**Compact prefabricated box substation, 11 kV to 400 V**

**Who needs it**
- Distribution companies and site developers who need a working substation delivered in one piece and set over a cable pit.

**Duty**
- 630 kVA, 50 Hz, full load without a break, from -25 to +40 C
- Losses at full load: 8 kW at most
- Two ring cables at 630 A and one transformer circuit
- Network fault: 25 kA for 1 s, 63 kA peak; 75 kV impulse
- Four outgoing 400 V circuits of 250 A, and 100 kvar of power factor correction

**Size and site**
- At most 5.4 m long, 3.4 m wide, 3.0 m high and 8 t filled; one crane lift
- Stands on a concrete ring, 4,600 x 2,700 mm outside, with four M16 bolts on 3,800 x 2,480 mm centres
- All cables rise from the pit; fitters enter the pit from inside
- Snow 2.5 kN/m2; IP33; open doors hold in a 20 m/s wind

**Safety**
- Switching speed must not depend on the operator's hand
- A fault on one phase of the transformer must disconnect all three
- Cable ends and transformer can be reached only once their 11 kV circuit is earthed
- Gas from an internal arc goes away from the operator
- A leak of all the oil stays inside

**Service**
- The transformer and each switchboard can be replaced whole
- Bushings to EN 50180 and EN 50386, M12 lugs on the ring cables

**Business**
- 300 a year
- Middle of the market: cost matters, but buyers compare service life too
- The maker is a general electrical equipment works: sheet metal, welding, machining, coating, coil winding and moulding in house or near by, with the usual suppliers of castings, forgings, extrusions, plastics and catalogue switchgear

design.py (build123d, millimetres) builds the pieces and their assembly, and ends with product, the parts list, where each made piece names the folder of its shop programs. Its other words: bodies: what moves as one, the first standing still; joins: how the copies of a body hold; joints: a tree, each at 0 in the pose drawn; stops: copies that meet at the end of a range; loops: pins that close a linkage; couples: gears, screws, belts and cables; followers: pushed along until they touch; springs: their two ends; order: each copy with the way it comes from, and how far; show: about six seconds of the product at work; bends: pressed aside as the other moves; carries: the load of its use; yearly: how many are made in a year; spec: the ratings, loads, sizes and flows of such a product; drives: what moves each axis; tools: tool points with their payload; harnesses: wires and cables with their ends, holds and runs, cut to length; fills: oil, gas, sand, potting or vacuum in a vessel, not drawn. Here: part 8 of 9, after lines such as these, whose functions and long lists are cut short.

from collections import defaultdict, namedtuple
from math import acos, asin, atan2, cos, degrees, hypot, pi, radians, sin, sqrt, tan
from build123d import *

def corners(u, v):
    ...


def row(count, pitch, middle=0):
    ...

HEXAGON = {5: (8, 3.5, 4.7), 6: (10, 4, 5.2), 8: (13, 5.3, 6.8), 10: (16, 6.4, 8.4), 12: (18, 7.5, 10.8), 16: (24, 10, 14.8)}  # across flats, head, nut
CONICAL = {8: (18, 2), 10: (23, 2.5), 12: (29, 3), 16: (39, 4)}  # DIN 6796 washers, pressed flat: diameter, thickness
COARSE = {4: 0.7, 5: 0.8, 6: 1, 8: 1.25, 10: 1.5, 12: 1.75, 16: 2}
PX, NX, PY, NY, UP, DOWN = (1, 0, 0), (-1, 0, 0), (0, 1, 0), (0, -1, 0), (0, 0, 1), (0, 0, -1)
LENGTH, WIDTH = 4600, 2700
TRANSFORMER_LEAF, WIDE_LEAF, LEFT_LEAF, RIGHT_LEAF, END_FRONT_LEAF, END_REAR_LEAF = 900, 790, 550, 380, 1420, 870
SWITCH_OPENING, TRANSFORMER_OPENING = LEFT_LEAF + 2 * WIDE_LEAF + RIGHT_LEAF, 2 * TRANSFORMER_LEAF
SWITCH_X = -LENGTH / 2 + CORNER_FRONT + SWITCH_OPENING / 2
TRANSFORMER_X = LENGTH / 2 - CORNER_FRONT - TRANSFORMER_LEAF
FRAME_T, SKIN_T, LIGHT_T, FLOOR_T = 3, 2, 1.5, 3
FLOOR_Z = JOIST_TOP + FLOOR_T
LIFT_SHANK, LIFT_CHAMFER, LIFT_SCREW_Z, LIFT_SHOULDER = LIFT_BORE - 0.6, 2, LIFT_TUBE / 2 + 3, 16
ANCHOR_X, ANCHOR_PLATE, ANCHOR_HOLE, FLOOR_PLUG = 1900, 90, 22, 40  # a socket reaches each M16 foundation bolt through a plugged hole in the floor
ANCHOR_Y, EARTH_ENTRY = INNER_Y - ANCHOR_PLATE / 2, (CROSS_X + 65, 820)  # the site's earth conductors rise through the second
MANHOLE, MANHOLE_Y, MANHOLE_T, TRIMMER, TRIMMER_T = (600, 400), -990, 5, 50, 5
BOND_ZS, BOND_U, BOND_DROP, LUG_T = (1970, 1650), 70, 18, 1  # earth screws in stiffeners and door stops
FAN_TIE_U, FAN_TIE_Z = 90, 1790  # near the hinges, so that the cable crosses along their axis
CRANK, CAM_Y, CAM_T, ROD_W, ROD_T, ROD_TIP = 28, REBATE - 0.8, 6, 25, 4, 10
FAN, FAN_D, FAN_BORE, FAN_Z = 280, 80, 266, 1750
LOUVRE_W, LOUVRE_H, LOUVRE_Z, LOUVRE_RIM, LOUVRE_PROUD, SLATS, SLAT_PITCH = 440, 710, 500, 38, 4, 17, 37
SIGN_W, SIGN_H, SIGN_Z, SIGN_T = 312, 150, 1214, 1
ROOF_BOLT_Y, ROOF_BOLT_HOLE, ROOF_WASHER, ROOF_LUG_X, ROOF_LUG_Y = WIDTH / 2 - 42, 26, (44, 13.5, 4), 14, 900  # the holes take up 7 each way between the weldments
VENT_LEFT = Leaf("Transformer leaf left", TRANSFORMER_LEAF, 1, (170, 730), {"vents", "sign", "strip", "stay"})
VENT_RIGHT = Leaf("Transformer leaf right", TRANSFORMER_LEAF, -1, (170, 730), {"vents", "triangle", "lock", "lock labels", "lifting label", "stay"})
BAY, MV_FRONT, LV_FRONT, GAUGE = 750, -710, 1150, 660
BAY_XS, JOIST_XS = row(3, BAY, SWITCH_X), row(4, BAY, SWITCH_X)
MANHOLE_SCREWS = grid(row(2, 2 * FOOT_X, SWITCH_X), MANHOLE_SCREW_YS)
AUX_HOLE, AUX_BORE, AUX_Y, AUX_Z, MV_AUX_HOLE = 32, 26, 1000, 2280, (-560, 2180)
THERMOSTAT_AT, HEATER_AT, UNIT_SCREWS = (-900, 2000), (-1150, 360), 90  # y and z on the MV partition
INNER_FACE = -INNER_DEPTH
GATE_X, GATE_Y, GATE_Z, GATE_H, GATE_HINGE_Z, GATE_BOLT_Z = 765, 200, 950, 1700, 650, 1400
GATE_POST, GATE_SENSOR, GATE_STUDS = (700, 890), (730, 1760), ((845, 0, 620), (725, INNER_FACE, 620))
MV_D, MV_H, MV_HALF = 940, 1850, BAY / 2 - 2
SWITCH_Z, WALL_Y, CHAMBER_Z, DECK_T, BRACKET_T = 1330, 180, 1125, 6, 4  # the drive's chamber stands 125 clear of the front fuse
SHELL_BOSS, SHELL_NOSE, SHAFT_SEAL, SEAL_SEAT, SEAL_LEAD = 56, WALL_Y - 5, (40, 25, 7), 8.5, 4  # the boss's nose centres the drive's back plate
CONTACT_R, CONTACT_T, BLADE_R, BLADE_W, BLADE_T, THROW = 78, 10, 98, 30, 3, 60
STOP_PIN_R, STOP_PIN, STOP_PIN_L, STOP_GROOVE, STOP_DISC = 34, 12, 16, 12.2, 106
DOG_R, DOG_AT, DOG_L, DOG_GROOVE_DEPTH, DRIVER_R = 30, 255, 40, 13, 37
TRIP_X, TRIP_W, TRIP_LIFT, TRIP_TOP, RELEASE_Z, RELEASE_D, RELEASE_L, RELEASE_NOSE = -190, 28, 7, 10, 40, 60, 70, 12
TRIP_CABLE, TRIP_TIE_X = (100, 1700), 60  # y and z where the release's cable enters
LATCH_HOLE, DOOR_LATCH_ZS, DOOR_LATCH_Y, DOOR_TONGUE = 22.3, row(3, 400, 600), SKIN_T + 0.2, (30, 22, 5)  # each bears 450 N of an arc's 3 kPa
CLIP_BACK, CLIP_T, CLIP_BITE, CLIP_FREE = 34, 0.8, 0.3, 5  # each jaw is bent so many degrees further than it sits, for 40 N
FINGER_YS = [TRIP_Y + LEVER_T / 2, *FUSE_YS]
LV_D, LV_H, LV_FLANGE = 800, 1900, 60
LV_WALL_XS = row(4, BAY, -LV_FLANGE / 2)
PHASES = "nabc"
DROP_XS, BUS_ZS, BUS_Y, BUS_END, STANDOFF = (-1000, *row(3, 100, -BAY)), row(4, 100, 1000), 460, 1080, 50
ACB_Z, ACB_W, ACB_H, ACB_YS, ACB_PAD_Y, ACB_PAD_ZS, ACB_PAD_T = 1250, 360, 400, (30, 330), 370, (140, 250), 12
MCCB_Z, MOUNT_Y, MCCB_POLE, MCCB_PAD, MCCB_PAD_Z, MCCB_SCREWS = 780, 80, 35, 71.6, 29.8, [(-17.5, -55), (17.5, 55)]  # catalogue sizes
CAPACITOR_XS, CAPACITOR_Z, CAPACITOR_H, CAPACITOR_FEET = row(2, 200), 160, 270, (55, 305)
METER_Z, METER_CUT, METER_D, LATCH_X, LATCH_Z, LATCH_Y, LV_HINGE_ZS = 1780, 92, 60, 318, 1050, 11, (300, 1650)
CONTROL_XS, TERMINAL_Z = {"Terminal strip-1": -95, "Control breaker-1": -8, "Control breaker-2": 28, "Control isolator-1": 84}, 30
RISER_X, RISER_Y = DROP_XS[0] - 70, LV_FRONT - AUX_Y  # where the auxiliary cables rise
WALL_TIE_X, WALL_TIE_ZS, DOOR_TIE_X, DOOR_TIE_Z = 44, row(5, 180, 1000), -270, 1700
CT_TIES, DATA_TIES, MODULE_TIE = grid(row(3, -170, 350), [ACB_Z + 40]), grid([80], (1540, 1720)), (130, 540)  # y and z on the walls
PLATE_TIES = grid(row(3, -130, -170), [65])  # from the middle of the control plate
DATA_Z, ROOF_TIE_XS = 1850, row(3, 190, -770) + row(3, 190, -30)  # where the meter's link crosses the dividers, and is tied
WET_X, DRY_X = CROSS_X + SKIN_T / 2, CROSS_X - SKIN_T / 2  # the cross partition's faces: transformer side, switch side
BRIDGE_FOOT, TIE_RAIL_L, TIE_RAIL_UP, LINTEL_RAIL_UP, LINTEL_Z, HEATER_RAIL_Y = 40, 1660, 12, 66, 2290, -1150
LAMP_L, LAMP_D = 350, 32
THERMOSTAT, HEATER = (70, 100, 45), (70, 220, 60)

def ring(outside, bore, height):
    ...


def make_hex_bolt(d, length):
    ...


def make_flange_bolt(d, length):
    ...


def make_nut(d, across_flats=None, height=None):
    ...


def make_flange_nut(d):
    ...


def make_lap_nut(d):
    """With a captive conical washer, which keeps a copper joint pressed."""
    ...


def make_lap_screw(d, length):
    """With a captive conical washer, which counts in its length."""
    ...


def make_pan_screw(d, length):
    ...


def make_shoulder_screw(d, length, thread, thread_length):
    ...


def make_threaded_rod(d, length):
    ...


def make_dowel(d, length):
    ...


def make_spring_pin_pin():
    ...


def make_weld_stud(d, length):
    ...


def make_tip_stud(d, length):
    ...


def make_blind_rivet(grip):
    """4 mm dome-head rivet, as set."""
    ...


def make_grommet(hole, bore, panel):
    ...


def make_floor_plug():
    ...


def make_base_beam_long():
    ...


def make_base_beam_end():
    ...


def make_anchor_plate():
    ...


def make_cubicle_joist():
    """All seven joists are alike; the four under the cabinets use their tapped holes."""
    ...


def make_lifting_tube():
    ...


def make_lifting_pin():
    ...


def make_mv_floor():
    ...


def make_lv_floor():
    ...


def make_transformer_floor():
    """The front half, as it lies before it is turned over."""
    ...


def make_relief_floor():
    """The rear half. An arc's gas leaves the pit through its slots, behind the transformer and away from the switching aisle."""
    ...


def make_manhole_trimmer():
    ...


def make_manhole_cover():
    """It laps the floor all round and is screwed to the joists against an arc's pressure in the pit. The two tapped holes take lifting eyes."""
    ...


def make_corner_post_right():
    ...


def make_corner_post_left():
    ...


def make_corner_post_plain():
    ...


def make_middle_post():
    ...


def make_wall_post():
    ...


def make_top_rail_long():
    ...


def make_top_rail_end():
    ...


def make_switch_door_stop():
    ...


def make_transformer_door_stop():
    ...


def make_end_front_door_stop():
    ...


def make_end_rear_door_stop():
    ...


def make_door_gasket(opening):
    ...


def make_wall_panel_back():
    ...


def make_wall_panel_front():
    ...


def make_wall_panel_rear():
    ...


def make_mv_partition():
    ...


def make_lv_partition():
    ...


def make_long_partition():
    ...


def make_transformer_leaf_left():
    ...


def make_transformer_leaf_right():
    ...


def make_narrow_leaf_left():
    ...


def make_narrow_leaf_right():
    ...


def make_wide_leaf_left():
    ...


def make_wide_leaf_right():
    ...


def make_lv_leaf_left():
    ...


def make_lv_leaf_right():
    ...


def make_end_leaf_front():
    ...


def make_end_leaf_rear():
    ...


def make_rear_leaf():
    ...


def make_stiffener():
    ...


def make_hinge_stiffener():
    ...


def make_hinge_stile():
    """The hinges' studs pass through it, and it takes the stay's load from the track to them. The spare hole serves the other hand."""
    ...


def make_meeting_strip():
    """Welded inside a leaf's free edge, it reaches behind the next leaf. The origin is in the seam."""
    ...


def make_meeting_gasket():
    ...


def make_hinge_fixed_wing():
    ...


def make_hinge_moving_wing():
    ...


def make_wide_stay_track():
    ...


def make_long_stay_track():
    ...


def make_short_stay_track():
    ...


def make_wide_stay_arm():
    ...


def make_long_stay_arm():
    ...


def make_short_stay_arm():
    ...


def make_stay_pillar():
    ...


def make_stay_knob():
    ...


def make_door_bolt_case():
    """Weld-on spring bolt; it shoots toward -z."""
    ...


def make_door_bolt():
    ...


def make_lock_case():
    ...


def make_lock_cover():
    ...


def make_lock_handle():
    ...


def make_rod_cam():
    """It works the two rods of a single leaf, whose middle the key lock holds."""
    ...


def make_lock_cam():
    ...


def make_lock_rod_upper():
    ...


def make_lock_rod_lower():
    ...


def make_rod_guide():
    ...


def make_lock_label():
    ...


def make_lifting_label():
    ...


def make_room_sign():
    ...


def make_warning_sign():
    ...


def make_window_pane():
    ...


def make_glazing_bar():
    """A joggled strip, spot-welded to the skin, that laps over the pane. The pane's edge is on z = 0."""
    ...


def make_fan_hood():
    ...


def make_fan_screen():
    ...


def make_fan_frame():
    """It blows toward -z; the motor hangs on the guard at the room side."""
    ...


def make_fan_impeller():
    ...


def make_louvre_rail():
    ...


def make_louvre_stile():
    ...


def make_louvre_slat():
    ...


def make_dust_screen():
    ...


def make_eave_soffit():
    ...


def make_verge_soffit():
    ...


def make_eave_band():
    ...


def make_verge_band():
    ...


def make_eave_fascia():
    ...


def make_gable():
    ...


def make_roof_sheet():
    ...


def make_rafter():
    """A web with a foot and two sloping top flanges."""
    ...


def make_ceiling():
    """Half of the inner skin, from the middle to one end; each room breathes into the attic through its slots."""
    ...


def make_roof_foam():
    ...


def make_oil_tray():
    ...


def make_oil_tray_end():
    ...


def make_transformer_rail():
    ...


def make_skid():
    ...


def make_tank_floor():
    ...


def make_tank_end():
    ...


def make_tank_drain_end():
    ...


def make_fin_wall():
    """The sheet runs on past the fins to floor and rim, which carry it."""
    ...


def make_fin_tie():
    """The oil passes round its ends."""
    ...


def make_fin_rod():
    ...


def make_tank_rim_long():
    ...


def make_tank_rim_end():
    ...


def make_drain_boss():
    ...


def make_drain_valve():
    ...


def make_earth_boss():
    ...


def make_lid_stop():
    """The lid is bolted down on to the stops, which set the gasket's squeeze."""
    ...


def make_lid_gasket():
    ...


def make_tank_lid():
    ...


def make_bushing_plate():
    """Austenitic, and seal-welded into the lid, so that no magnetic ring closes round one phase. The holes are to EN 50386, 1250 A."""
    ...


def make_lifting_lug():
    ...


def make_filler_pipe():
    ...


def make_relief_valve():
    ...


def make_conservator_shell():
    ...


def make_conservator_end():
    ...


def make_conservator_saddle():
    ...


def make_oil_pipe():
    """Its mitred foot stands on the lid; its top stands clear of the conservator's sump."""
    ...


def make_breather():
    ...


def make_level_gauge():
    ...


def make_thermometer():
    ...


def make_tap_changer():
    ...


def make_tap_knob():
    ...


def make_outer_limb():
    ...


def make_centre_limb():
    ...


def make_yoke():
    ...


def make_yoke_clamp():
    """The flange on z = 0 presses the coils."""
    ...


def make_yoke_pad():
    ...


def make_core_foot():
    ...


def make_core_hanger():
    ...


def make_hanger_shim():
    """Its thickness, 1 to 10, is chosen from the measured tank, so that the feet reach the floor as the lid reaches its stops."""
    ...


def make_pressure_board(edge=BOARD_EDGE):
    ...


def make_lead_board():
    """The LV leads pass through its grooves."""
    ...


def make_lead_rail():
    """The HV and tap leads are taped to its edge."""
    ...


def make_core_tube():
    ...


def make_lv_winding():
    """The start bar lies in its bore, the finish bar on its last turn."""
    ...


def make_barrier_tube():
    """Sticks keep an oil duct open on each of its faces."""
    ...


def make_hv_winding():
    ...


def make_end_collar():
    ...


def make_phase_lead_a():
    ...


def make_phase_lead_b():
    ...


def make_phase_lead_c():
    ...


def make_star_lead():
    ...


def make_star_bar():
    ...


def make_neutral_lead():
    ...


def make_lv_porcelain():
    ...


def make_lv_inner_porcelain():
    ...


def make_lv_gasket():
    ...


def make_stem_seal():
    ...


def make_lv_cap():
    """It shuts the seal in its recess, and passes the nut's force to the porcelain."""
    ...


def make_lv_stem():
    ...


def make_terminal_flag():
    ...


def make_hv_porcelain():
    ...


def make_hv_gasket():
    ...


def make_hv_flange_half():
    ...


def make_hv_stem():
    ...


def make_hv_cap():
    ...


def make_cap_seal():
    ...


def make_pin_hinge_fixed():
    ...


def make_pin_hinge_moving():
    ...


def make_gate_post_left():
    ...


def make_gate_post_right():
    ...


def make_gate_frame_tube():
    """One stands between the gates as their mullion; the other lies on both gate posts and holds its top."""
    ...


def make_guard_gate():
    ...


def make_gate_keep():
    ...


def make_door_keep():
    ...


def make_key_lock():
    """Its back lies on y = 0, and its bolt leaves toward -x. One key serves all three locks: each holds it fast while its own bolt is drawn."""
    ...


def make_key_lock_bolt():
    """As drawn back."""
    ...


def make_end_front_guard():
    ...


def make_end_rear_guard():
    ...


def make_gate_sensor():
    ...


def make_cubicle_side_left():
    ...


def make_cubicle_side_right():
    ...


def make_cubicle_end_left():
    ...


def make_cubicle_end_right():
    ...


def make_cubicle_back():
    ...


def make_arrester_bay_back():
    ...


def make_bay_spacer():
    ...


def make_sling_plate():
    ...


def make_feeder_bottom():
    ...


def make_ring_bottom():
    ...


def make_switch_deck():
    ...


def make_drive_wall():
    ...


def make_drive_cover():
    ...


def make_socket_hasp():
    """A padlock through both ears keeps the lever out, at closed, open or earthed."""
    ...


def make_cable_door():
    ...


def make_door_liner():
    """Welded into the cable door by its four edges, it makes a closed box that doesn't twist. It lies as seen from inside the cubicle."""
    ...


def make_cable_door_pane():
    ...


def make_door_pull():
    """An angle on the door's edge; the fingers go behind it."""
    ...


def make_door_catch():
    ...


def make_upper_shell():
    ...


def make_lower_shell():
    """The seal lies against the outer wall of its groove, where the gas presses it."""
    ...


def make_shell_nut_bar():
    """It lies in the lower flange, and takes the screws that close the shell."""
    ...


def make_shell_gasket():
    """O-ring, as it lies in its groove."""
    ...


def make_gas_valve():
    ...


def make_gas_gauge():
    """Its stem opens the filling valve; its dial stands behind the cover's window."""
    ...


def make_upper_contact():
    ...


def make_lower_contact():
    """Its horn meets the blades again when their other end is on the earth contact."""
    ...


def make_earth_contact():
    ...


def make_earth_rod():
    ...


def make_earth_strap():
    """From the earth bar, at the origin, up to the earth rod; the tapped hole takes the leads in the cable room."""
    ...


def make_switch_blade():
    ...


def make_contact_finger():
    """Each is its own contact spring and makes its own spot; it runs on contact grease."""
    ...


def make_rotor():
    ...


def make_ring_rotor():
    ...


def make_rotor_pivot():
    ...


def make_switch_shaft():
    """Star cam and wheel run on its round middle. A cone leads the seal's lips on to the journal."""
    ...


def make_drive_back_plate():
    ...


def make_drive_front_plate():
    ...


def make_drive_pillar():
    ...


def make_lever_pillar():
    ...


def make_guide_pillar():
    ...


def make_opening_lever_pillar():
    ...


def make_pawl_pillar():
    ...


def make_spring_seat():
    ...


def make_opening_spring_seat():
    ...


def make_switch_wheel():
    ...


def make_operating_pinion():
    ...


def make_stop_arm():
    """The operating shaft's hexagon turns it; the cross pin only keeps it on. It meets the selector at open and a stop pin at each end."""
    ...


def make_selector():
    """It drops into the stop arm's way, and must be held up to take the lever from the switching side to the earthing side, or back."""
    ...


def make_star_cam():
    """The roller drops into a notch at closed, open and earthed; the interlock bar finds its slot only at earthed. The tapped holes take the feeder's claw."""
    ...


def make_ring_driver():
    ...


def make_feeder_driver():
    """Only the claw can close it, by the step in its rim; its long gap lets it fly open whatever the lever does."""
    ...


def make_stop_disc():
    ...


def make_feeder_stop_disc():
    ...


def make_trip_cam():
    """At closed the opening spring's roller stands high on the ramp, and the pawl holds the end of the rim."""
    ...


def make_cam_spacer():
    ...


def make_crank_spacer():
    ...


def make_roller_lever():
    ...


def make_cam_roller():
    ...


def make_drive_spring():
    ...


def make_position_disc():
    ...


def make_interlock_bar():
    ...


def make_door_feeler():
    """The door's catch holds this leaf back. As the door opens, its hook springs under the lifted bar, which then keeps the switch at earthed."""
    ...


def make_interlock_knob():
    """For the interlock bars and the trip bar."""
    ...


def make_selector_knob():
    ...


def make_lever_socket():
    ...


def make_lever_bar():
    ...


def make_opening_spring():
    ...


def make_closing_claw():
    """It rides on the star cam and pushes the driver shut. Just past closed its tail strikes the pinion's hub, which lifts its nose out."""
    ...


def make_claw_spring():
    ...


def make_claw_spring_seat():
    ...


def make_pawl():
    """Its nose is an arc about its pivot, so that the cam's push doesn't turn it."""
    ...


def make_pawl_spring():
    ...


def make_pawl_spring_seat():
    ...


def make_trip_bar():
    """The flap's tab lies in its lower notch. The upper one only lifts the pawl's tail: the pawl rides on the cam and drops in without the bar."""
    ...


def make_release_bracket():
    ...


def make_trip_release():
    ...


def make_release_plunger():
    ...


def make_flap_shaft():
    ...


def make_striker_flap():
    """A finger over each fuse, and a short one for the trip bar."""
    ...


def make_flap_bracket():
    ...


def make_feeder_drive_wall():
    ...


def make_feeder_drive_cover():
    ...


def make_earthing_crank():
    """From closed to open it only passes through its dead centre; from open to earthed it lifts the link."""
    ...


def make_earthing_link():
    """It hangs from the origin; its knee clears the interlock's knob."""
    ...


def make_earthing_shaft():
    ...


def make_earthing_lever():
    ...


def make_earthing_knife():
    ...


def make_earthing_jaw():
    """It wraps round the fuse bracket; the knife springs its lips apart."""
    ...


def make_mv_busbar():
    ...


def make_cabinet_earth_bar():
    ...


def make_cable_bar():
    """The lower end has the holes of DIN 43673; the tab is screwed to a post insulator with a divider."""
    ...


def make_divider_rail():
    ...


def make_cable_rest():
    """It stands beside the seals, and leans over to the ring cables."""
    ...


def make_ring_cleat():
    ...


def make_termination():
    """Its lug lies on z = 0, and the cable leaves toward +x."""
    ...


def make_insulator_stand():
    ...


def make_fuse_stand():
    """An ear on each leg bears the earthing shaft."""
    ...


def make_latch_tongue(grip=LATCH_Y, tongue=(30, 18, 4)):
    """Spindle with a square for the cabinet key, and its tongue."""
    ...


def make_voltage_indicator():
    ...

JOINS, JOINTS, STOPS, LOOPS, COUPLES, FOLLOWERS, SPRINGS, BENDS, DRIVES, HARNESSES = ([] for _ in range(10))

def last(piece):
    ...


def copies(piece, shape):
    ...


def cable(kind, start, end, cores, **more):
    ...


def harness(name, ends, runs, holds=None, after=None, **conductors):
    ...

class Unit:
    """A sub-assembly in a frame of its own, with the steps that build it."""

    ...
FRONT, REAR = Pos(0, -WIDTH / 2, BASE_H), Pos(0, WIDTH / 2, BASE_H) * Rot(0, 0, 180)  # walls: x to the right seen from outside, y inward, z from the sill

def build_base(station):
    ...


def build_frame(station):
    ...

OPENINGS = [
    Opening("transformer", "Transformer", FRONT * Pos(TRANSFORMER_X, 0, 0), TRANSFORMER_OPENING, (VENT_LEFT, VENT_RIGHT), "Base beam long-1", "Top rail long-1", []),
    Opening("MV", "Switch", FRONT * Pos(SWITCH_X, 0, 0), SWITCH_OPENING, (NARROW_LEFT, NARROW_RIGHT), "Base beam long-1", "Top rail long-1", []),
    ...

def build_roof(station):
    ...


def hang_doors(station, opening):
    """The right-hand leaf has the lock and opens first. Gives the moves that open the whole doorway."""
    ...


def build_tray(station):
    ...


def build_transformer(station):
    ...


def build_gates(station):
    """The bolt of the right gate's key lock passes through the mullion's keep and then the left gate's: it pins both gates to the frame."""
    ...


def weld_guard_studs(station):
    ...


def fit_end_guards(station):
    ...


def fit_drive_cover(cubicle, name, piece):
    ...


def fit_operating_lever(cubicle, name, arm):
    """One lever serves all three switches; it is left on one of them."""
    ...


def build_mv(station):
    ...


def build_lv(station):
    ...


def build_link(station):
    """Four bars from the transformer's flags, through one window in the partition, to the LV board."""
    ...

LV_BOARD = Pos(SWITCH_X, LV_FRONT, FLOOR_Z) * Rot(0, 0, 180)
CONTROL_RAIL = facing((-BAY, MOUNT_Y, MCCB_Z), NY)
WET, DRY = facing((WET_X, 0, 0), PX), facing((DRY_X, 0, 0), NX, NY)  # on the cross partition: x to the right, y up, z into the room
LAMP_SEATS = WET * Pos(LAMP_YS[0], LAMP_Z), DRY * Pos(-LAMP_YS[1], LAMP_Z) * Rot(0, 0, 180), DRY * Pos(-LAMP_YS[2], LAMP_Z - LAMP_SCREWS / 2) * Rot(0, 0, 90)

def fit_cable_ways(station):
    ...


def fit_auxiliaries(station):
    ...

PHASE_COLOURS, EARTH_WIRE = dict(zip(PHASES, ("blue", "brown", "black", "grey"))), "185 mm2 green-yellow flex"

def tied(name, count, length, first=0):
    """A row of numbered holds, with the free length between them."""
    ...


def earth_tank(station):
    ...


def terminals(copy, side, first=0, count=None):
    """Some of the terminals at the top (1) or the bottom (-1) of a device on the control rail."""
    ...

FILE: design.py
def wire_instruments(board, walls):
    """It is tied to the walls, and crosses each hinge along the axis."""
    ends = {"out": terminals("Control isolator-1", 1), "fans": terminals("Control breaker-1", 1), "lamps": terminals("Control breaker-2", 1)}
    ends |= {f"ct {phase}": board.end(f"Current transformer-{k}", "ferrule", (DROP_XS[k], BUS_Y + 57.5, ACB_Z + 35), PY, row=PX, pitch=15) for k, phase in enumerate("abc", 1)}
    ends |= {f"m{k}": board.end(f"Capacitor module-{k}", "ferrule", (BAY + x, 220, CAPACITOR_Z + CAPACITOR_H), UP, row=PX, pitch=5) for k, x in enumerate(CAPACITOR_XS, 1)}
    holds = {"fork": board.within(CONTROL_RAIL).hold((50, 95, TERMINAL_Z), NX), "cts": board.hold((DROP_XS[1] - 70, 600, ACB_Z + 35), NX)}
    holds |= {f"top {k}": board.hold((x, RISER_Y, LV_H - SKIN_T - 5), PX, tie="Board back-1") for k, x in enumerate(ROOF_TIE_XS)}
    holds |= {f"plate {k}": board.hold((x - BAY, MOUNT_Y - 5, MCCB_Z + z), NX, tie="Mounting plate-1") for k, (x, z) in enumerate(PLATE_TIES)}
    holds |= {f"web {k}": board.hold((LV_WALL_XS[0] + SKIN_T + 7, y, z), NY, tie=walls[0]) for k, (y, z) in enumerate(CT_TIES)}
    holds |= {"divider": board.hold((LV_WALL_XS[2] + SKIN_T + 4, *MODULE_TIE), PY, tie=walls[2]), "modules": board.hold((BAY + CAPACITOR_XS[0] - 50, 220, MODULE_TIE[1] - 20), PX)}
    crossings = [[board.point(x + u, RISER_Y, DATA_Z) for u in (-20, 20)] for x in LV_WALL_XS[1:3]]
    runs = [["out", 61, "fork"], ["fork", 56, "lamps"], ["fork", 90, "fans"], *[[f"ct {phase}", length, "cts"] for phase, length in zip("abc", (115, 215, 325))],
            {"via": ["fork", 105, *tied("plate", 3, 132), 210, "meter 2"], "cover": "spiral"}, {"via": ["cts", 275, *tied("web", 3, 172), 215, "meter 4"], "cover": "spiral"},
            {"via": ["meter 4", 305, *tied("meter link", 2, 182), 305, *tied("top", 3, 192), 390, *crossings[0], *tied("top", 3, 192, 3),
                     380, *crossings[1], *tied("controller link", 2, 182)[::-1], 305, "controller 4"], "cover": "spiral"},
            {"via": [*tied("controller", 3, 182)[::-1], 190, "divider", 305, "modules", 105, "m1"], "cover": "spiral"}, {"via": ["modules", 305, "m2"], "cover": "spiral"}]
    for name, unit, door, x, wall, first in (("meter", "Panel meter-1", "Tie bridge-2", -BAY, 0, 2), ("controller", "Capacitor controller-1", "Tie bridge-3", BAY, 2, 0)):
        ends[name] = board.end(unit, "ferrule", (x, INNER_FACE + METER_D, METER_Z), PY, row=PX, pitch=5)
        holds |= {f"{name} {k}": board.hold((LV_WALL_XS[wall] + WALL_TIE_X, SKIN_T + (4, 4, 5, 5, 8)[k], WALL_TIE_ZS[k]), UP, tie=walls[wall]) for k in range(first, 5)}
        holds |= {f"{name} link {k}": board.hold((LV_WALL_XS[wall] + SKIN_T + 5, y, z), UP, tie=walls[wall]) for k, (y, z) in enumerate(DATA_TIES)}
        holds[f"{name} door"] = board.hold((x + DOOR_TIE_X, INNER_FACE + SKIN_T + TIE_RAIL_UP + 8, DOOR_TIE_Z), UP, tie=door)
        runs.append({"via": [*tied(name, 3, 182, 2), 400, board.point(x + DOOR_TIE_X, 30, 1530), f"{name} door", 355, name], "cover": "spiral"})
    feeds = (("n", "out.1", "lamps.1"), ("n", "lamps.1", "fans.1"), ("a", "out.2", "fans.2"), ("b", "out.3", "lamps.2"))
    wires = [[net, start, end, f"2.5 mm2 {PHASE_COLOURS[net]} 600 V", 2] for net, start, end in feeds]
    wires += [[phase, f"out.{k}", f"meter.{k}", f"1.5 mm2 {PHASE_COLOURS[phase]} flex 600 V", 0.03] for k, phase in enumerate(PHASES, 1)]
    wires += [[phase, f"meter.{PHASES.index(phase) + 1}", f"controller.{pin}", f"1.5 mm2 {PHASE_COLOURS[phase]} flex 600 V", 0.1] for phase, pin in (("n", 7), ("c", 8))]
    wires += [[f"CT {phase}{pin}", f"ct {phase}.{pin}", f"meter.{4 + 2 * k + pin}", "2.5 mm2 grey flex 600 V", 5] for k, phase in enumerate("abc") for pin in (1, 2)]
    wires += [[net, f"{start}.{pin}", f"{end}.{to}", "0.75 mm2 red flex 600 V", 0.03]
              for net, start, pin, end, to in (("L control", "controller", 3, "m1", 1), ("N control", "controller", 4, "m1", 2), ("N control", "m1", 2, "m2", 2),
                                               ("L control", "m1", 1, "m2", 1), ("step 1", "controller", 5, "m1", 3), ("step 2", "controller", 6, "m2", 3))]
    link = cable("2x0.5 screened cable", "meter", "controller", [("data A", 11, 1, "white", 0.05), ("data B", 12, 2, "brown", 0.05)])
    harness("Instruments", ends, runs, holds, last("Pin hinge moving"), wires=wires, cables=[link])


def lamp_end(number, side=1):
    return Unit("lamp", LAMP_SEATS[number - 1]).end(f"Lamp-{number}", "spring", (side * LAMP_L / 2, 0, LAMP_D / 2 + 4), (side, 0, 0), row=PY, pitch=5)


def wire_auxiliaries(station):
    board, wet, dry = station.within(LV_BOARD), station.within(WET), station.within(DRY)
    lintel, wall = FRAME_T + LINTEL_RAIL_UP + 7 - WIDTH / 2, WET_X + TIE_RAIL_UP + 8
    ends = {name: terminals("Terminal strip-1", 1, first, count) for name, first, count in (("x gates", 0, 2), ("x trip", 2, 2), ("x lamps", 4, 3), ("x fans", 7, 3))}
    runs = [[name, 125, "board"] for name in ends]
    ends |= {"lamp": lamp_end(1), "MV lamp": lamp_end(2), "LV lamp": lamp_end(3),
             "thermostat": wet.end("Thermostat-1", "ferrule", (THERMOSTAT_AT[0], THERMOSTAT_AT[1] + THERMOSTAT[1] / 2, 22), PY, row=PX, pitch=8)}
    holds = {"board": board.hold((CONTROL_XS["Terminal strip-1"] - BAY, MOUNT_Y - 20, MCCB_Z + 150), UP), "roof": station.hold((SWITCH_X - RISER_X, AUX_Y, FLOOR_Z + LV_H + 70), UP)}
    holds |= {f"wall {k}": station.hold((wall, y, AUX_Z), NY, tie="Tie rail-1") for k, y in enumerate(row(5, -390))}
    holds |= {f"lintel {k}": station.hold((x, lintel, LINTEL_Z), PX, tie="Lintel tie rail-1") for k, x in enumerate(row(5, 400, TRANSFORMER_X))}
    trunk = ["board", 1180, *[board.point(RISER_X, RISER_Y, z) for z in (ACB_Z - 60, LV_H - 20)], "roof", 570, [DRY_X - 30, AUX_Y, AUX_Z], [WET_X + 30, AUX_Y, AUX_Z],
             *tied("wall", 5, 392), 570, "lintel 0"]
    runs += [{"via": trunk, "cover": "ties"}, *[[f"lintel {k}", 402, f"lintel {k + 1}"] for k in range(4)],
             ["roof", 340, "LV lamp"], ["wall 2", 260, "lamp"], ["wall 4", 315, "thermostat"], ["wall 3", 260, [WET_X + 30, *MV_AUX_HOLE], "MV wall"], ["MV wall", 215, "MV lamp"]]
    feeder = station.within(Pos(BAY_XS[2], MV_FRONT, FLOOR_Z))
    ends["release"] = feeder.end("Trip release-1", "ferrule", (TRIP_X, FINGER_YS[0], SWITCH_Z + RELEASE_Z + RELEASE_L), UP, row=PY, pitch=8)
    holds |= {"MV wall": station.hold((DRY_X - 30, *MV_AUX_HOLE), NX), "drive": feeder.hold((TRIP_TIE_X, WALL_Y - TIE_RAIL_UP - 4, TRIP_CABLE[1]), NX, tie="Tie bridge-1")}
    runs.append(["MV wall", 760, *[feeder.point(MV_HALF + u, *TRIP_CABLE) for u in (30, -30)], "drive", 410, "release"])

    def mains(circuit, amps, live="L", pin=2):
        return [(f"N {circuit}", 1, 1, "blue", amps), (f"{live} {circuit}", pin, 2, "brown", amps), ("PE", 3, 3, "green-yellow", 0)]
    cables = [cable("3x1.5 cable", "x fans", "thermostat", mains("fans", 1.1)), cable("2x0.75 cable", "x trip", "release", [("trip", 1, 1, "black", 1), ("N lamps", 2, 2, "blue", 1)])]
    cables += [cable("3x1.5 cable", start, end, mains("lamps", 0.8)) for start, end in (("x lamps", "LV lamp"), ("LV lamp", "lamp"), ("lamp", "MV lamp"))]
    for k, (side, leaf, tie) in enumerate((("left", VENT_LEFT, "lintel 0"), ("right", VENT_RIGHT, "lintel 4")), 1):
        door = station.within(FRONT * Pos(TRANSFORMER_X - leaf.hand * leaf.width, 0, 0))
        ends[f"{side} fan"] = door.end(f"Fan frame-{k}", "lead", (leaf.hand * (leaf.width - FAN_BORE - 8) / 2, SKIN_T + FAN_D / 2, FAN_Z), (-leaf.hand, 0, 0))
        ends[f"{side} gate"] = station.within(FRONT).end(f"Gate sensor-{k}", "lead", (TRANSFORMER_X - leaf.hand * GATE_SENSOR[0], GATE_Y + FRAME_T + 40, GATE_SENSOR[1]), PY)
        holds[f"{side} door"] = door.hold((leaf.hand * FAN_TIE_U, SKIN_T + TIE_RAIL_UP + 4, FAN_TIE_Z), UP, tie=f"Tie bridge-{k + 3}")
        runs += [[tie, 580, door.point(leaf.hand * 2 * FAN_TIE_U, 110, BOND_ZS[0]), f"{side} door", 290, f"{side} fan"], [tie, 505, f"{side} gate"]]
        cables += [cable("3x1 flex cable", "thermostat", f"{side} fan", mains("fans", 0.55, "switched", 4)),
                   cable("2x0.75 cable", "x gates", f"{side} gate", [("L lamps", 1, 1, "brown", 1), ("trip", 2, 2, "black", 1)])]
    harness("Auxiliaries", ends, runs, holds, last("Stay knob"), cables=cables)
    ends = {"lamp": lamp_end(2, -1), "heater": dry.end("Heater-1", "spring", (-HEATER_AT[0], HEATER_AT[1] + HEATER[1] / 2, 15), PY, row=PX, pitch=5)}
    holds = {f"tie {k}": dry.hold((-HEATER_RAIL_Y, z, TIE_RAIL_UP + 4), NY, tie="Tie rail-2") for k, z in enumerate(row(5, -345, 1290))}
    harness("Heater cable", ends, [["lamp", 160, *tied("tie", 5, 347), 135, "heater"]], holds, last("Stay knob"), cables=[cable("3x1.5 cable", "lamp", "heater", mains("lamps", 0.7))])


STATION = Unit("station")
build_base(STATION)
build_tray(STATION)
build_frame(STATION)
fit_cable_ways(STATION)
weld_guard_studs(STATION)

STATION.put("Floor plug", [Pos(x, y, FLOOR_Z) for x, y in (*corners(ANCHOR_X, ANCHOR_Y), EARTH_ENTRY)], UP, 30)
build_transformer(STATION)
build_mv(STATION)
build_lv(STATION)
build_link(STATION)
fit_auxiliaries(STATION)
earth_tank(STATION)
build_gates(STATION)
STATION.put("Manhole cover", Pos(SWITCH_X, MANHOLE_Y, FLOOR_Z))
STATION.screws("Serrated screw M8x16", [(x, y, FLOOR_Z + MANHOLE_T) for x, y in MANHOLE_SCREWS], UP)
OPEN = {opening.name: hang_doors(STATION, opening) for opening in OPENINGS}
fit_end_guards(STATION)
wire_auxiliaries(STATION)
fit_drive_cover(STATION.within(Pos(BAY_XS[2], MV_FRONT, FLOOR_Z)), "feeder", "Feeder drive cover")
fit_operating_lever(STATION.within(Pos(BAY_XS[1], MV_FRONT, FLOOR_Z)), "ring out", "Stop arm-2")
build_roof(STATION)
for joint in JOINTS:
    if "behind" in joint:  # an inner door swings out through its room's open doorway
        joint["after"] = OPEN[joint.pop("behind")] | joint["after"]


S235, DC01, GALVANISED, COPPER = "mild steel S235", "steel DC01", "galvanised steel DX51D", "copper ETP"
GREY, DARK, WHITE, ZINC, TANK, PANEL = "#b6c0bf paint", "#3f4852 paint", "#e2e4e6 paint", "zinc steel", "#66767c paint", "#d2d4cf paint"
BLACK, RUBBER, PAPER, EPOXY, GLAZE, LAMINATE = "#1c2230 paint", "black rubber", "#b98a4e plastic", "#8e2a1c plastic", "#5b2c1a plastic", "#a33226 plastic"


def made(folder, material, finish, **more):
    return {"folder": folder, "material": material, "finish": finish, **more}


def bought(name, material=None, finish=None, grams=None, **more):
    return {"bought": name, **({"material": material, "finish": finish, "grams": grams} if material else {}), **more}


def lap_nut(d, grams):
    return bought(f"all-metal self-locking nut M{d} with captive conical washer", "bolt steel 23MnB4", ZINC, grams, threads=[female(d, (0, 0, 0), (0, 0, CONICAL[d][1] + HEXAGON[d][2]))])


def lap_screw(d, length, grams):
    return bought(f"hexagon screw M{d} x {length} with captive conical washer, DIN 6900-5", "bolt steel 23MnB4", ZINC, grams, threads=[male(d, (0, 0, 0), (0, 0, CONICAL[d][1] - length))])


def serrated_screw(d, length, grams):
    return bought(f"hexagon screw M{d} x {length} with serrated flange, DIN 6921", "bolt steel 23MnB4", ZINC, grams, threads=[male(d, (0, 0, 0), (0, 0, -length))])


def serrated_nut(d, grams):
    return bought(f"serrated flange nut M{d}, class 8, zinc plated, DIN 6923", "steel, class 8", ZINC, grams, threads=[female(d, (0, 0, 0), (0, 0, d))])


def lock_nut(d, grams):
    return bought(f"all-metal self-locking nut M{d}, DIN 980 V", "bolt steel 23MnB4", ZINC, grams, threads=[female(d, (0, 0, 0), (0, 0, d))])


def male(d, start, end, pitch=None):
    return {"male": True, "d": d, "pitch": pitch or COARSE[d], "from": list(start), "to": list(end)}


def female(d, start, end, pitch=None):
    return {**male(d, start, end, pitch), "male": False}


if __name__ == "__main__":
    assembly = Compound(children=[
        *copies("Base beam long", make_base_beam_long()),  # Base beam long
        *copies("Base beam end", make_base_beam_end()),  # Base beam end
        *copies("Anchor plate", make_anchor_plate()),  # Anchor plate
        *copies("Cubicle joist", make_cubicle_joist()),  # Cubicle joist
        *copies("Lifting tube", make_lifting_tube()),  # Lifting tube
        *copies("Lifting pin", make_lifting_pin()),  # Lifting pin
        *copies("Lifting pin screw", make_shoulder_screw(10, LIFT_SHOULDER, 8, 13)),  # Lifting pin screw
        *copies("MV floor", make_mv_floor()),  # MV floor
        *copies("LV floor", make_lv_floor()),  # LV floor
        *copies("Transformer floor", make_transformer_floor()),  # Transformer floor
        *copies("Relief floor", make_relief_floor()),  # Relief floor
        *copies("Floor plug", make_floor_plug()),  # Floor plug
        *copies("Manhole trimmer", make_manhole_trimmer()),  # Manhole trimmer
        *copies("Manhole cover", make_manhole_cover()),  # Manhole cover
        *copies("Corner post left", make_corner_post_left()),  # Corner post left
        *copies("Corner post right", make_corner_post_right()),  # Corner post right
        *copies("Corner post plain", make_corner_post_plain()),  # Corner post plain
        *copies("Middle post", make_middle_post()),  # Middle post
        *copies("Wall post", make_wall_post()),  # Wall post
        *copies("Top rail long", make_top_rail_long()),  # Top rail long
        *copies("Top rail end", make_top_rail_end()),  # Top rail end
        *copies("Switch door stop", make_switch_door_stop()),  # Switch door stop
        *copies("Transformer door stop", make_transformer_door_stop()),  # Transformer door stop
        *copies("End front door stop", make_end_front_door_stop()),  # End front door stop
        *copies("End rear door stop", make_end_rear_door_stop()),  # End rear door stop
        *copies("Wall panel back", make_wall_panel_back()),  # Wall panel back
        *copies("Wall panel front", make_wall_panel_front()),  # Wall panel front
        *copies("Wall panel rear", make_wall_panel_rear()),  # Wall panel rear
        *copies("MV partition", make_mv_partition()),  # MV partition
        *copies("LV partition", make_lv_partition()),  # LV partition
        *copies("Long partition", make_long_partition()),  # Long partition
        *copies("Ceiling", make_ceiling()),  # Ceiling
        *copies("Eave soffit", make_eave_soffit()),  # Eave soffit
        *copies("Verge soffit", make_verge_soffit()),  # Verge soffit
        *copies("Eave band", make_eave_band()),  # Eave band
        *copies("Verge band", make_verge_band()),  # Verge band
        *copies("Eave fascia", make_eave_fascia()),  # Eave fascia
        *copies("Gable", make_gable()),  # Gable
        *copies("Rafter", make_rafter()),  # Rafter
        *copies("Roof sheet", make_roof_sheet()),  # Roof sheet
        *copies("Roof foam", make_roof_foam()),  # Roof foam
        *copies("Roof weld nut", make_nut(12, 19, 10)),  # Roof weld nut
        *copies("Roof washer", ring(*ROOF_WASHER)),  # Roof washer
        *copies("Transformer leaf left", make_transformer_leaf_left()),  # Transformer leaf left
        *copies("Transformer leaf right", make_transformer_leaf_right()),  # Transformer leaf right
        *copies("Narrow leaf left", make_narrow_leaf_left()),  # Narrow leaf left
        *copies("Narrow leaf right", make_narrow_leaf_right()),  # Narrow leaf right
        *copies("Wide leaf left", make_wide_leaf_left()),  # Wide leaf left
        *copies("Wide leaf right", make_wide_leaf_right()),  # Wide leaf right
        *copies("LV leaf left", make_lv_leaf_left()),  # LV leaf left
        *copies("LV leaf right", make_lv_leaf_right()),  # LV leaf right
        *copies("End leaf front", make_end_leaf_front()),  # End leaf front
        *copies("End leaf rear", make_end_leaf_rear()),  # End leaf rear
        *copies("Rear leaf", make_rear_leaf()),  # Rear leaf
        *copies("Stiffener", make_stiffener()),  # Stiffener
        *copies("Hinge stiffener", make_hinge_stiffener()),  # Hinge stiffener
        *copies("Hinge stile", make_hinge_stile()),  # Hinge stile
        *copies("Meeting strip", make_meeting_strip()),  # Meeting strip
        *copies("Meeting gasket", make_meeting_gasket()),  # Meeting gasket
        *copies("Switch door gasket", make_door_gasket(SWITCH_OPENING)),  # Switch door gasket
        *copies("Transformer door gasket", make_door_gasket(TRANSFORMER_OPENING)),  # Transformer door gasket
        *copies("End front door gasket", make_door_gasket(END_FRONT_LEAF)),  # End front door gasket
        *copies("End rear door gasket", make_door_gasket(END_REAR_LEAF)),  # End rear door gasket
        *copies("Hinge fixed wing", make_hinge_fixed_wing()),  # Hinge fixed wing
        *copies("Hinge moving wing", make_hinge_moving_wing()),  # Hinge moving wing
        *copies("Long stay track", make_long_stay_track()),  # Long stay track
        *copies("Wide stay track", make_wide_stay_track()),  # Wide stay track
        *copies("Long stay arm", make_long_stay_arm()),  # Long stay arm
        *copies("Wide stay arm", make_wide_stay_arm()),  # Wide stay arm
        *copies("Short stay track", make_short_stay_track()),  # Short stay track
        *copies("Short stay arm", make_short_stay_arm()),  # Short stay arm
        *copies("Stay pillar", make_stay_pillar()),  # Stay pillar
        *copies("Stay knob", make_stay_knob()),  # Stay knob
        *copies("Door bolt case", make_door_bolt_case()),  # Door bolt case
        *copies("Door bolt", make_door_bolt()),  # Door bolt
        *copies("Lock case", make_lock_case()),  # Lock case
        *copies("Lock cover", make_lock_cover()),  # Lock cover
        *copies("Lock handle", make_lock_handle()),  # Lock handle
        *copies("Lock screw", make_pan_screw(5, 8)),  # Lock screw
        *copies("Lock cam", make_lock_cam()),  # Lock cam
        *copies("Rod cam", make_rod_cam()),  # Rod cam
        *copies("Cam screw", make_flange_bolt(6, 10)),  # Cam screw
        *copies("Crank pin", make_shoulder_screw(8, 5, 6, CAM_T)),  # Crank pin
        *copies("Lock rod upper", make_lock_rod_upper()),  # Lock rod upper
        *copies("Lock rod lower", make_lock_rod_lower()),  # Lock rod lower
        *copies("Rod guide", make_rod_guide()),  # Rod guide
        *copies("Lock label", make_lock_label()),  # Lock label
        *copies("Lifting label", make_lifting_label()),  # Lifting label
        *copies("Room sign", make_room_sign()),  # Room sign
        *copies("Warning sign", make_warning_sign()),  # Warning sign
        *copies("Sign rivet", make_blind_rivet(SIGN_T + SKIN_T)),  # Sign rivet
        *copies("Window pane", make_window_pane()),  # Window pane
        *copies("Glazing bar", make_glazing_bar()),  # Glazing bar
        *copies("Fan hood", make_fan_hood()),  # Fan hood
        *copies("Fan screen", make_fan_screen()),  # Fan screen
        *copies("Tapping screw", make_pan_screw(4.8, 19)),  # Tapping screw
        *copies("Fan frame", make_fan_frame()),  # Fan frame
        *copies("Fan impeller", make_fan_impeller()),  # Fan impeller
        *copies("Louvre rail", make_louvre_rail()),  # Louvre rail
        *copies("Louvre stile", make_louvre_stile()),  # Louvre stile
        *copies("Louvre slat", make_louvre_slat()),  # Louvre slat
        *copies("Dust screen", make_dust_screen()),  # Dust screen
        *copies("Louvre rivet", make_blind_rivet(LOUVRE_PROUD + SKIN_T + 1)),  # Louvre rivet
        *copies("Oil tray", make_oil_tray()),  # Oil tray
        *copies("Oil tray end", make_oil_tray_end()),  # Oil tray end
        *copies("Transformer rail", make_transformer_rail()),  # Transformer rail
        *copies("Skid", make_skid()),  # Skid
        *copies("Tank floor", make_tank_floor()),  # Tank floor
        *copies("Fin wall", make_fin_wall()),  # Fin wall
        *copies("Fin tie", make_fin_tie()),  # Fin tie
        *copies("Fin rod", make_fin_rod()),  # Fin rod
        *copies("Tank end", make_tank_end()),  # Tank end
        *copies("Tank drain end", make_tank_drain_end()),  # Tank drain end
        *copies("Tank rim long", make_tank_rim_long()),  # Tank rim long
        *copies("Tank rim end", make_tank_rim_end()),  # Tank rim end
        *copies("Lid stop", make_lid_stop()),  # Lid stop
        *copies("Earth boss", make_earth_boss()),  # Earth boss
        *copies("Drain boss", make_drain_boss()),  # Drain boss
        *copies("Drain valve", make_drain_valve()),  # Drain valve
        *copies("Lid gasket", make_lid_gasket()),  # Lid gasket
        *copies("Tank lid", make_tank_lid()),  # Tank lid
        *copies("Bushing plate", make_bushing_plate()),  # Bushing plate
        *copies("Lifting lug", make_lifting_lug()),  # Lifting lug
        *copies("Filler pipe", make_filler_pipe()),  # Filler pipe
        *copies("Relief valve", make_relief_valve()),  # Relief valve
        *copies("Conservator shell", make_conservator_shell()),  # Conservator shell
        *copies("Conservator end", make_conservator_end()),  # Conservator end
        *copies("Conservator saddle", make_conservator_saddle()),  # Conservator saddle
        *copies("Oil pipe", make_oil_pipe()),  # Oil pipe
        *copies("Level gauge", make_level_gauge()),  # Level gauge
        *copies("Breather", make_breather()),  # Breather
        *copies("Thermometer", make_thermometer()),  # Thermometer
        *copies("Tap changer", make_tap_changer()),  # Tap changer
        *copies("Tap knob", make_tap_knob()),  # Tap knob
        *copies("Outer limb", make_outer_limb()),  # Outer limb
        *copies("Centre limb", make_centre_limb()),  # Centre limb
        *copies("Yoke", make_yoke()),  # Yoke
        *copies("Yoke pad", make_yoke_pad()),  # Yoke pad
        *copies("Yoke clamp", make_yoke_clamp()),  # Yoke clamp
        *copies("Yoke bolt", make_hex_bolt(16, 280)),  # Yoke bolt
        *copies("Tie rod", make_threaded_rod(12, 540)),  # Tie rod
        *copies("Core foot", make_core_foot()),  # Core foot
        *copies("Foot bolt", make_hex_bolt(12, 80)),  # Foot bolt
        *copies("Core hanger", make_core_hanger()),  # Core hanger
        *copies("Hanger shim", make_hanger_shim()),  # Hanger shim
        *copies("Pressure board", make_pressure_board()),  # Pressure board
        *copies("Lead board", make_lead_board()),  # Lead board
        *copies("Lead rail", make_lead_rail()),  # Lead rail
        *copies("Core tube", make_core_tube()),  # Core tube
        *copies("LV winding", make_lv_winding()),  # LV winding
        *copies("Barrier tube", make_barrier_tube()),  # Barrier tube
        *copies("HV winding", make_hv_winding()),  # HV winding
        *copies("End collar", make_end_collar()),  # End collar
        *copies("Phase lead a", make_phase_lead_a()),  # Phase lead a
        *copies("Phase lead b", make_phase_lead_b()),  # Phase lead b
        *copies("Phase lead c", make_phase_lead_c()),  # Phase lead c
        *copies("Star lead", make_star_lead()),  # Star lead
        *copies("Star bar", make_star_bar()),  # Star bar
        *copies("Neutral lead", make_neutral_lead()),  # Neutral lead
        *copies("LV gasket", make_lv_gasket()),  # LV gasket
        *copies("LV porcelain", make_lv_porcelain()),  # LV porcelain
        *copies("LV inner porcelain", make_lv_inner_porcelain()),  # LV inner porcelain
        *copies("LV stem", make_lv_stem()),  # LV stem
        *copies("Stem seal", make_stem_seal()),  # Stem seal
        *copies("LV cap", make_lv_cap()),  # LV cap
        *copies("Stem nut", make_nut(30, 46, 15)),  # Stem nut
        *copies("Terminal flag", make_terminal_flag()),  # Terminal flag
        *copies("HV gasket", make_hv_gasket()),  # HV gasket
        *copies("HV porcelain", make_hv_porcelain()),  # HV porcelain
        *copies("HV flange half", make_hv_flange_half()),  # HV flange half
        *copies("Bushing stud", make_weld_stud(10, 45)),  # Bushing stud
        *copies("HV stem", make_hv_stem()),  # HV stem
        *copies("Cap seal", make_cap_seal()),  # Cap seal
        *copies("HV cap", make_hv_cap()),  # HV cap
        *copies("HV nut", make_nut(12)),  # HV nut
        *copies("Gate post left", make_gate_post_left()),  # Gate post left
        *copies("Gate post right", make_gate_post_right()),  # Gate post right
        *copies("Gate frame tube", make_gate_frame_tube()),  # Gate frame tube
        *copies("Guard gate", make_guard_gate()),  # Guard gate
        *copies("Gate keep", make_gate_keep()),  # Gate keep
        *copies("Door keep", make_door_keep()),  # Door keep
        *copies("End front guard", make_end_front_guard()),  # End front guard
        *copies("End rear guard", make_end_rear_guard()),  # End rear guard
        *copies("Guard stud", make_tip_stud(8, 12)),  # Guard stud
        *copies("Key lock", make_key_lock()),  # Key lock
        *copies("Key lock bolt", make_key_lock_bolt()),  # Key lock bolt
        *copies("Pin hinge fixed", make_pin_hinge_fixed()),  # Pin hinge fixed
        *copies("Pin hinge moving", make_pin_hinge_moving()),  # Pin hinge moving
        *copies("Gate sensor", make_gate_sensor()),  # Gate sensor
        *copies("Sensor nut", make_nut(18, 24, 4)),  # Sensor nut
        *copies("Serrated screw M5x12", make_flange_bolt(5, 12)),  # Serrated screw M5x12
        *copies("Serrated screw M8x16", make_flange_bolt(8, 16)),  # Serrated screw M8x16
        *copies("Serrated screw M8x25", make_flange_bolt(8, 25)),  # Serrated screw M8x25
        *copies("Flange nut M8", make_flange_nut(8)),  # Flange nut M8
        *copies("Bolt M12x40", make_hex_bolt(12, 40)),  # Bolt M12x40
        *copies("Nut M10", make_nut(10, height=10)),  # Nut M10
        *copies("Lap bolt", make_hex_bolt(16, 45)),  # Lap bolt
        *copies("Lap nut M12", make_lap_nut(12)),  # Lap nut M12
        *copies("Lap nut M16", make_lap_nut(16)),  # Lap nut M16
        *copies("Lap screw M8", make_lap_screw(8, 20)),  # Lap screw M8
        *copies("Lap screw M10", make_lap_screw(10, 30)),  # Lap screw M10
        *copies("Lap screw M12", make_lap_screw(12, 25)),  # Lap screw M12
        *copies("Cubicle side left", make_cubicle_side_left()),  # Cubicle side left
        *copies("Cubicle side right", make_cubicle_side_right()),  # Cubicle side right
        *copies("Cubicle end left", make_cubicle_end_left()),  # Cubicle end left
        *copies("Cubicle end right", make_cubicle_end_right()),  # Cubicle end right
        *copies("Cubicle back", make_cubicle_back()),  # Cubicle back
        *copies("Arrester bay back", make_arrester_bay_back()),  # Arrester bay back
        *copies("Bay spacer", make_bay_spacer()),  # Bay spacer
        *copies("Sling plate", make_sling_plate()),  # Sling plate
        *copies("Ring bottom", make_ring_bottom()),  # Ring bottom
        *copies("Feeder bottom", make_feeder_bottom()),  # Feeder bottom
        *copies("Switch deck", make_switch_deck()),  # Switch deck
        *copies("Drive wall", make_drive_wall()),  # Drive wall
        *copies("Drive cover", make_drive_cover()),  # Drive cover
        *copies("Socket hasp", make_socket_hasp()),  # Socket hasp
        *copies("Cubicle rivet", make_blind_rivet(2 * SKIN_T)),  # Cubicle rivet
        *copies("Deck rivet", make_blind_rivet(SKIN_T + DECK_T)),  # Deck rivet
        *copies("Cable door", make_cable_door()),  # Cable door
        *copies("Door liner", make_door_liner()),  # Door liner
        *copies("Door catch", make_door_catch()),  # Door catch
        *copies("Door latch tongue", make_latch_tongue(DOOR_LATCH_Y, DOOR_TONGUE)),  # Door latch tongue
        *copies("Door pull", make_door_pull()),  # Door pull
        *copies("Cable door pane", make_cable_door_pane()),  # Cable door pane
        *copies("Ring cable seal", make_grommet(70, 30, SKIN_T)),  # Ring cable seal
        *copies("Upper shell", make_upper_shell()),  # Upper shell
        *copies("Lower shell", make_lower_shell()),  # Lower shell
        *copies("Shell nut bar", make_shell_nut_bar()),  # Shell nut bar
        *copies("Shell gasket", make_shell_gasket()),  # Shell gasket
        *copies("Shell bolt", make_flange_bolt(6, 50)),  # Shell bolt
        *copies("Gas valve", make_gas_valve()),  # Gas valve
        *copies("Gas gauge", make_gas_gauge()),  # Gas gauge
        *copies("Upper contact", make_upper_contact()),  # Upper contact
        *copies("Lower contact", make_lower_contact()),  # Lower contact
        *copies("Earth contact", make_earth_contact()),  # Earth contact
        *copies("Earth rod", make_earth_rod()),  # Earth rod
        *copies("Earth strap", make_earth_strap()),  # Earth strap
        *copies("Switch blade", make_switch_blade()),  # Switch blade
        *copies("Contact finger", make_contact_finger()),  # Contact finger
        *copies("Rotor", make_rotor()),  # Rotor
        *copies("Ring rotor", make_ring_rotor()),  # Ring rotor
        *copies("Rotor pivot", make_rotor_pivot()),  # Rotor pivot
        *copies("Shaft seal", ring(*SHAFT_SEAL)),  # Shaft seal
        *copies("Switch shaft", make_switch_shaft()),  # Switch shaft
        *copies("Drive back plate", make_drive_back_plate()),  # Drive back plate
        *copies("Drive front plate", make_drive_front_plate()),  # Drive front plate
        *copies("Drive pillar", make_drive_pillar()),  # Drive pillar
        *copies("Lever pillar", make_lever_pillar()),  # Lever pillar
        *copies("Guide pillar", make_guide_pillar()),  # Guide pillar
        *copies("Opening lever pillar", make_opening_lever_pillar()),  # Opening lever pillar
        *copies("Pawl pillar", make_pawl_pillar()),  # Pawl pillar
        *copies("Spring seat", make_spring_seat()),  # Spring seat
        *copies("Opening spring seat", make_opening_spring_seat()),  # Opening spring seat
        *copies("Stop pin", make_dowel(STOP_PIN, STOP_PIN_L)),  # Stop pin
        *copies("Switch wheel", make_switch_wheel()),  # Switch wheel
        *copies("Operating pinion", make_operating_pinion()),  # Operating pinion
        *copies("Star cam", make_star_cam()),  # Star cam
        *copies("Dog", make_dowel(STOP_PIN, DOG_L)),  # Dog
        *copies("Ring driver", make_ring_driver()),  # Ring driver
        *copies("Stop disc", make_stop_disc()),  # Stop disc
        *copies("Feeder stop disc", make_feeder_stop_disc()),  # Feeder stop disc
        *copies("Stop arm", make_stop_arm()),  # Stop arm
        *copies("Selector", make_selector()),  # Selector
        *copies("Selector knob", make_selector_knob()),  # Selector knob
        *copies("Cam spacer", make_cam_spacer()),  # Cam spacer
        *copies("Roller lever", make_roller_lever()),  # Roller lever
        *copies("Cam roller", make_cam_roller()),  # Cam roller
        *copies("Pivot screw", make_shoulder_screw(10, 8.2, 8, 11)),  # Pivot screw
        *copies("Drive spring", make_drive_spring()),  # Drive spring
        *copies("Position disc", make_position_disc()),  # Position disc
        *copies("Interlock bar", make_interlock_bar()),  # Interlock bar
        *copies("Interlock knob", make_interlock_knob()),  # Interlock knob
        *copies("Door feeler", make_door_feeler()),  # Door feeler
        *copies("Lever socket", make_lever_socket()),  # Lever socket
        *copies("Lever bar", make_lever_bar()),  # Lever bar
        *copies("Trip cam", make_trip_cam()),  # Trip cam
        *copies("Feeder driver", make_feeder_driver()),  # Feeder driver
        *copies("Closing claw", make_closing_claw()),  # Closing claw
        *copies("Claw spring", make_claw_spring()),  # Claw spring
        *copies("Claw spring seat", make_claw_spring_seat()),  # Claw spring seat
        *copies("Crank spacer", make_crank_spacer()),  # Crank spacer
        *copies("Opening spring", make_opening_spring()),  # Opening spring
        *copies("Pawl", make_pawl()),  # Pawl
        *copies("Pawl spring", make_pawl_spring()),  # Pawl spring
        *copies("Pawl spring seat", make_pawl_spring_seat()),  # Pawl spring seat
        *copies("Trip bar", make_trip_bar()),  # Trip bar
        *copies("Release bracket", make_release_bracket()),  # Release bracket
        *copies("Trip release", make_trip_release()),  # Trip release
        *copies("Release plunger", make_release_plunger()),  # Release plunger
        *copies("Flap shaft", make_flap_shaft()),  # Flap shaft
        *copies("Striker flap", make_striker_flap()),  # Striker flap
        *copies("Flap bracket", make_flap_bracket()),  # Flap bracket
        *copies("Feeder drive wall", make_feeder_drive_wall()),  # Feeder drive wall
        *copies("Feeder drive cover", make_feeder_drive_cover()),  # Feeder drive cover
        *copies("Earthing crank", make_earthing_crank()),  # Earthing crank
        *copies("Cross pin", make_spring_pin_pin()),  # Cross pin
        *copies("Earthing link", make_earthing_link()),  # Earthing link
        *copies("Earthing shaft", make_earthing_shaft()),  # Earthing shaft
        *copies("Earthing lever", make_earthing_lever()),  # Earthing lever
        *copies("Earthing knife", make_earthing_knife()),  # Earthing knife
        *copies("Earthing jaw", make_earthing_jaw()),  # Earthing jaw
        *copies("Jaw rivet", make_blind_rivet(CONTACT_T + 2 * CLIP_T)),  # Jaw rivet
        *copies("MV busbar", make_mv_busbar()),  # MV busbar
        *copies("Cabinet earth bar", make_cabinet_earth_bar()),  # Cabinet earth bar
        *copies("Cable bar", make_cable_bar()),  # Cable bar
        *copies("Divider rail", make_divider_rail()),  # Divider rail
        *copies("Voltage indicator", make_voltage_indicator()),  # Voltage indicator
        *copies("Cable rest", make_cable_rest()),  # Cable rest
        *copies("Ring cleat", make_ring_cleat()),  # Ring cleat
        *copies("Termination", make_termination()),  # Termination
        *copies("Fuse stand", make_fuse_stand()),  # Fuse stand
        *copies("Insulator stand", make_insulator_stand()),  # Insulator stand
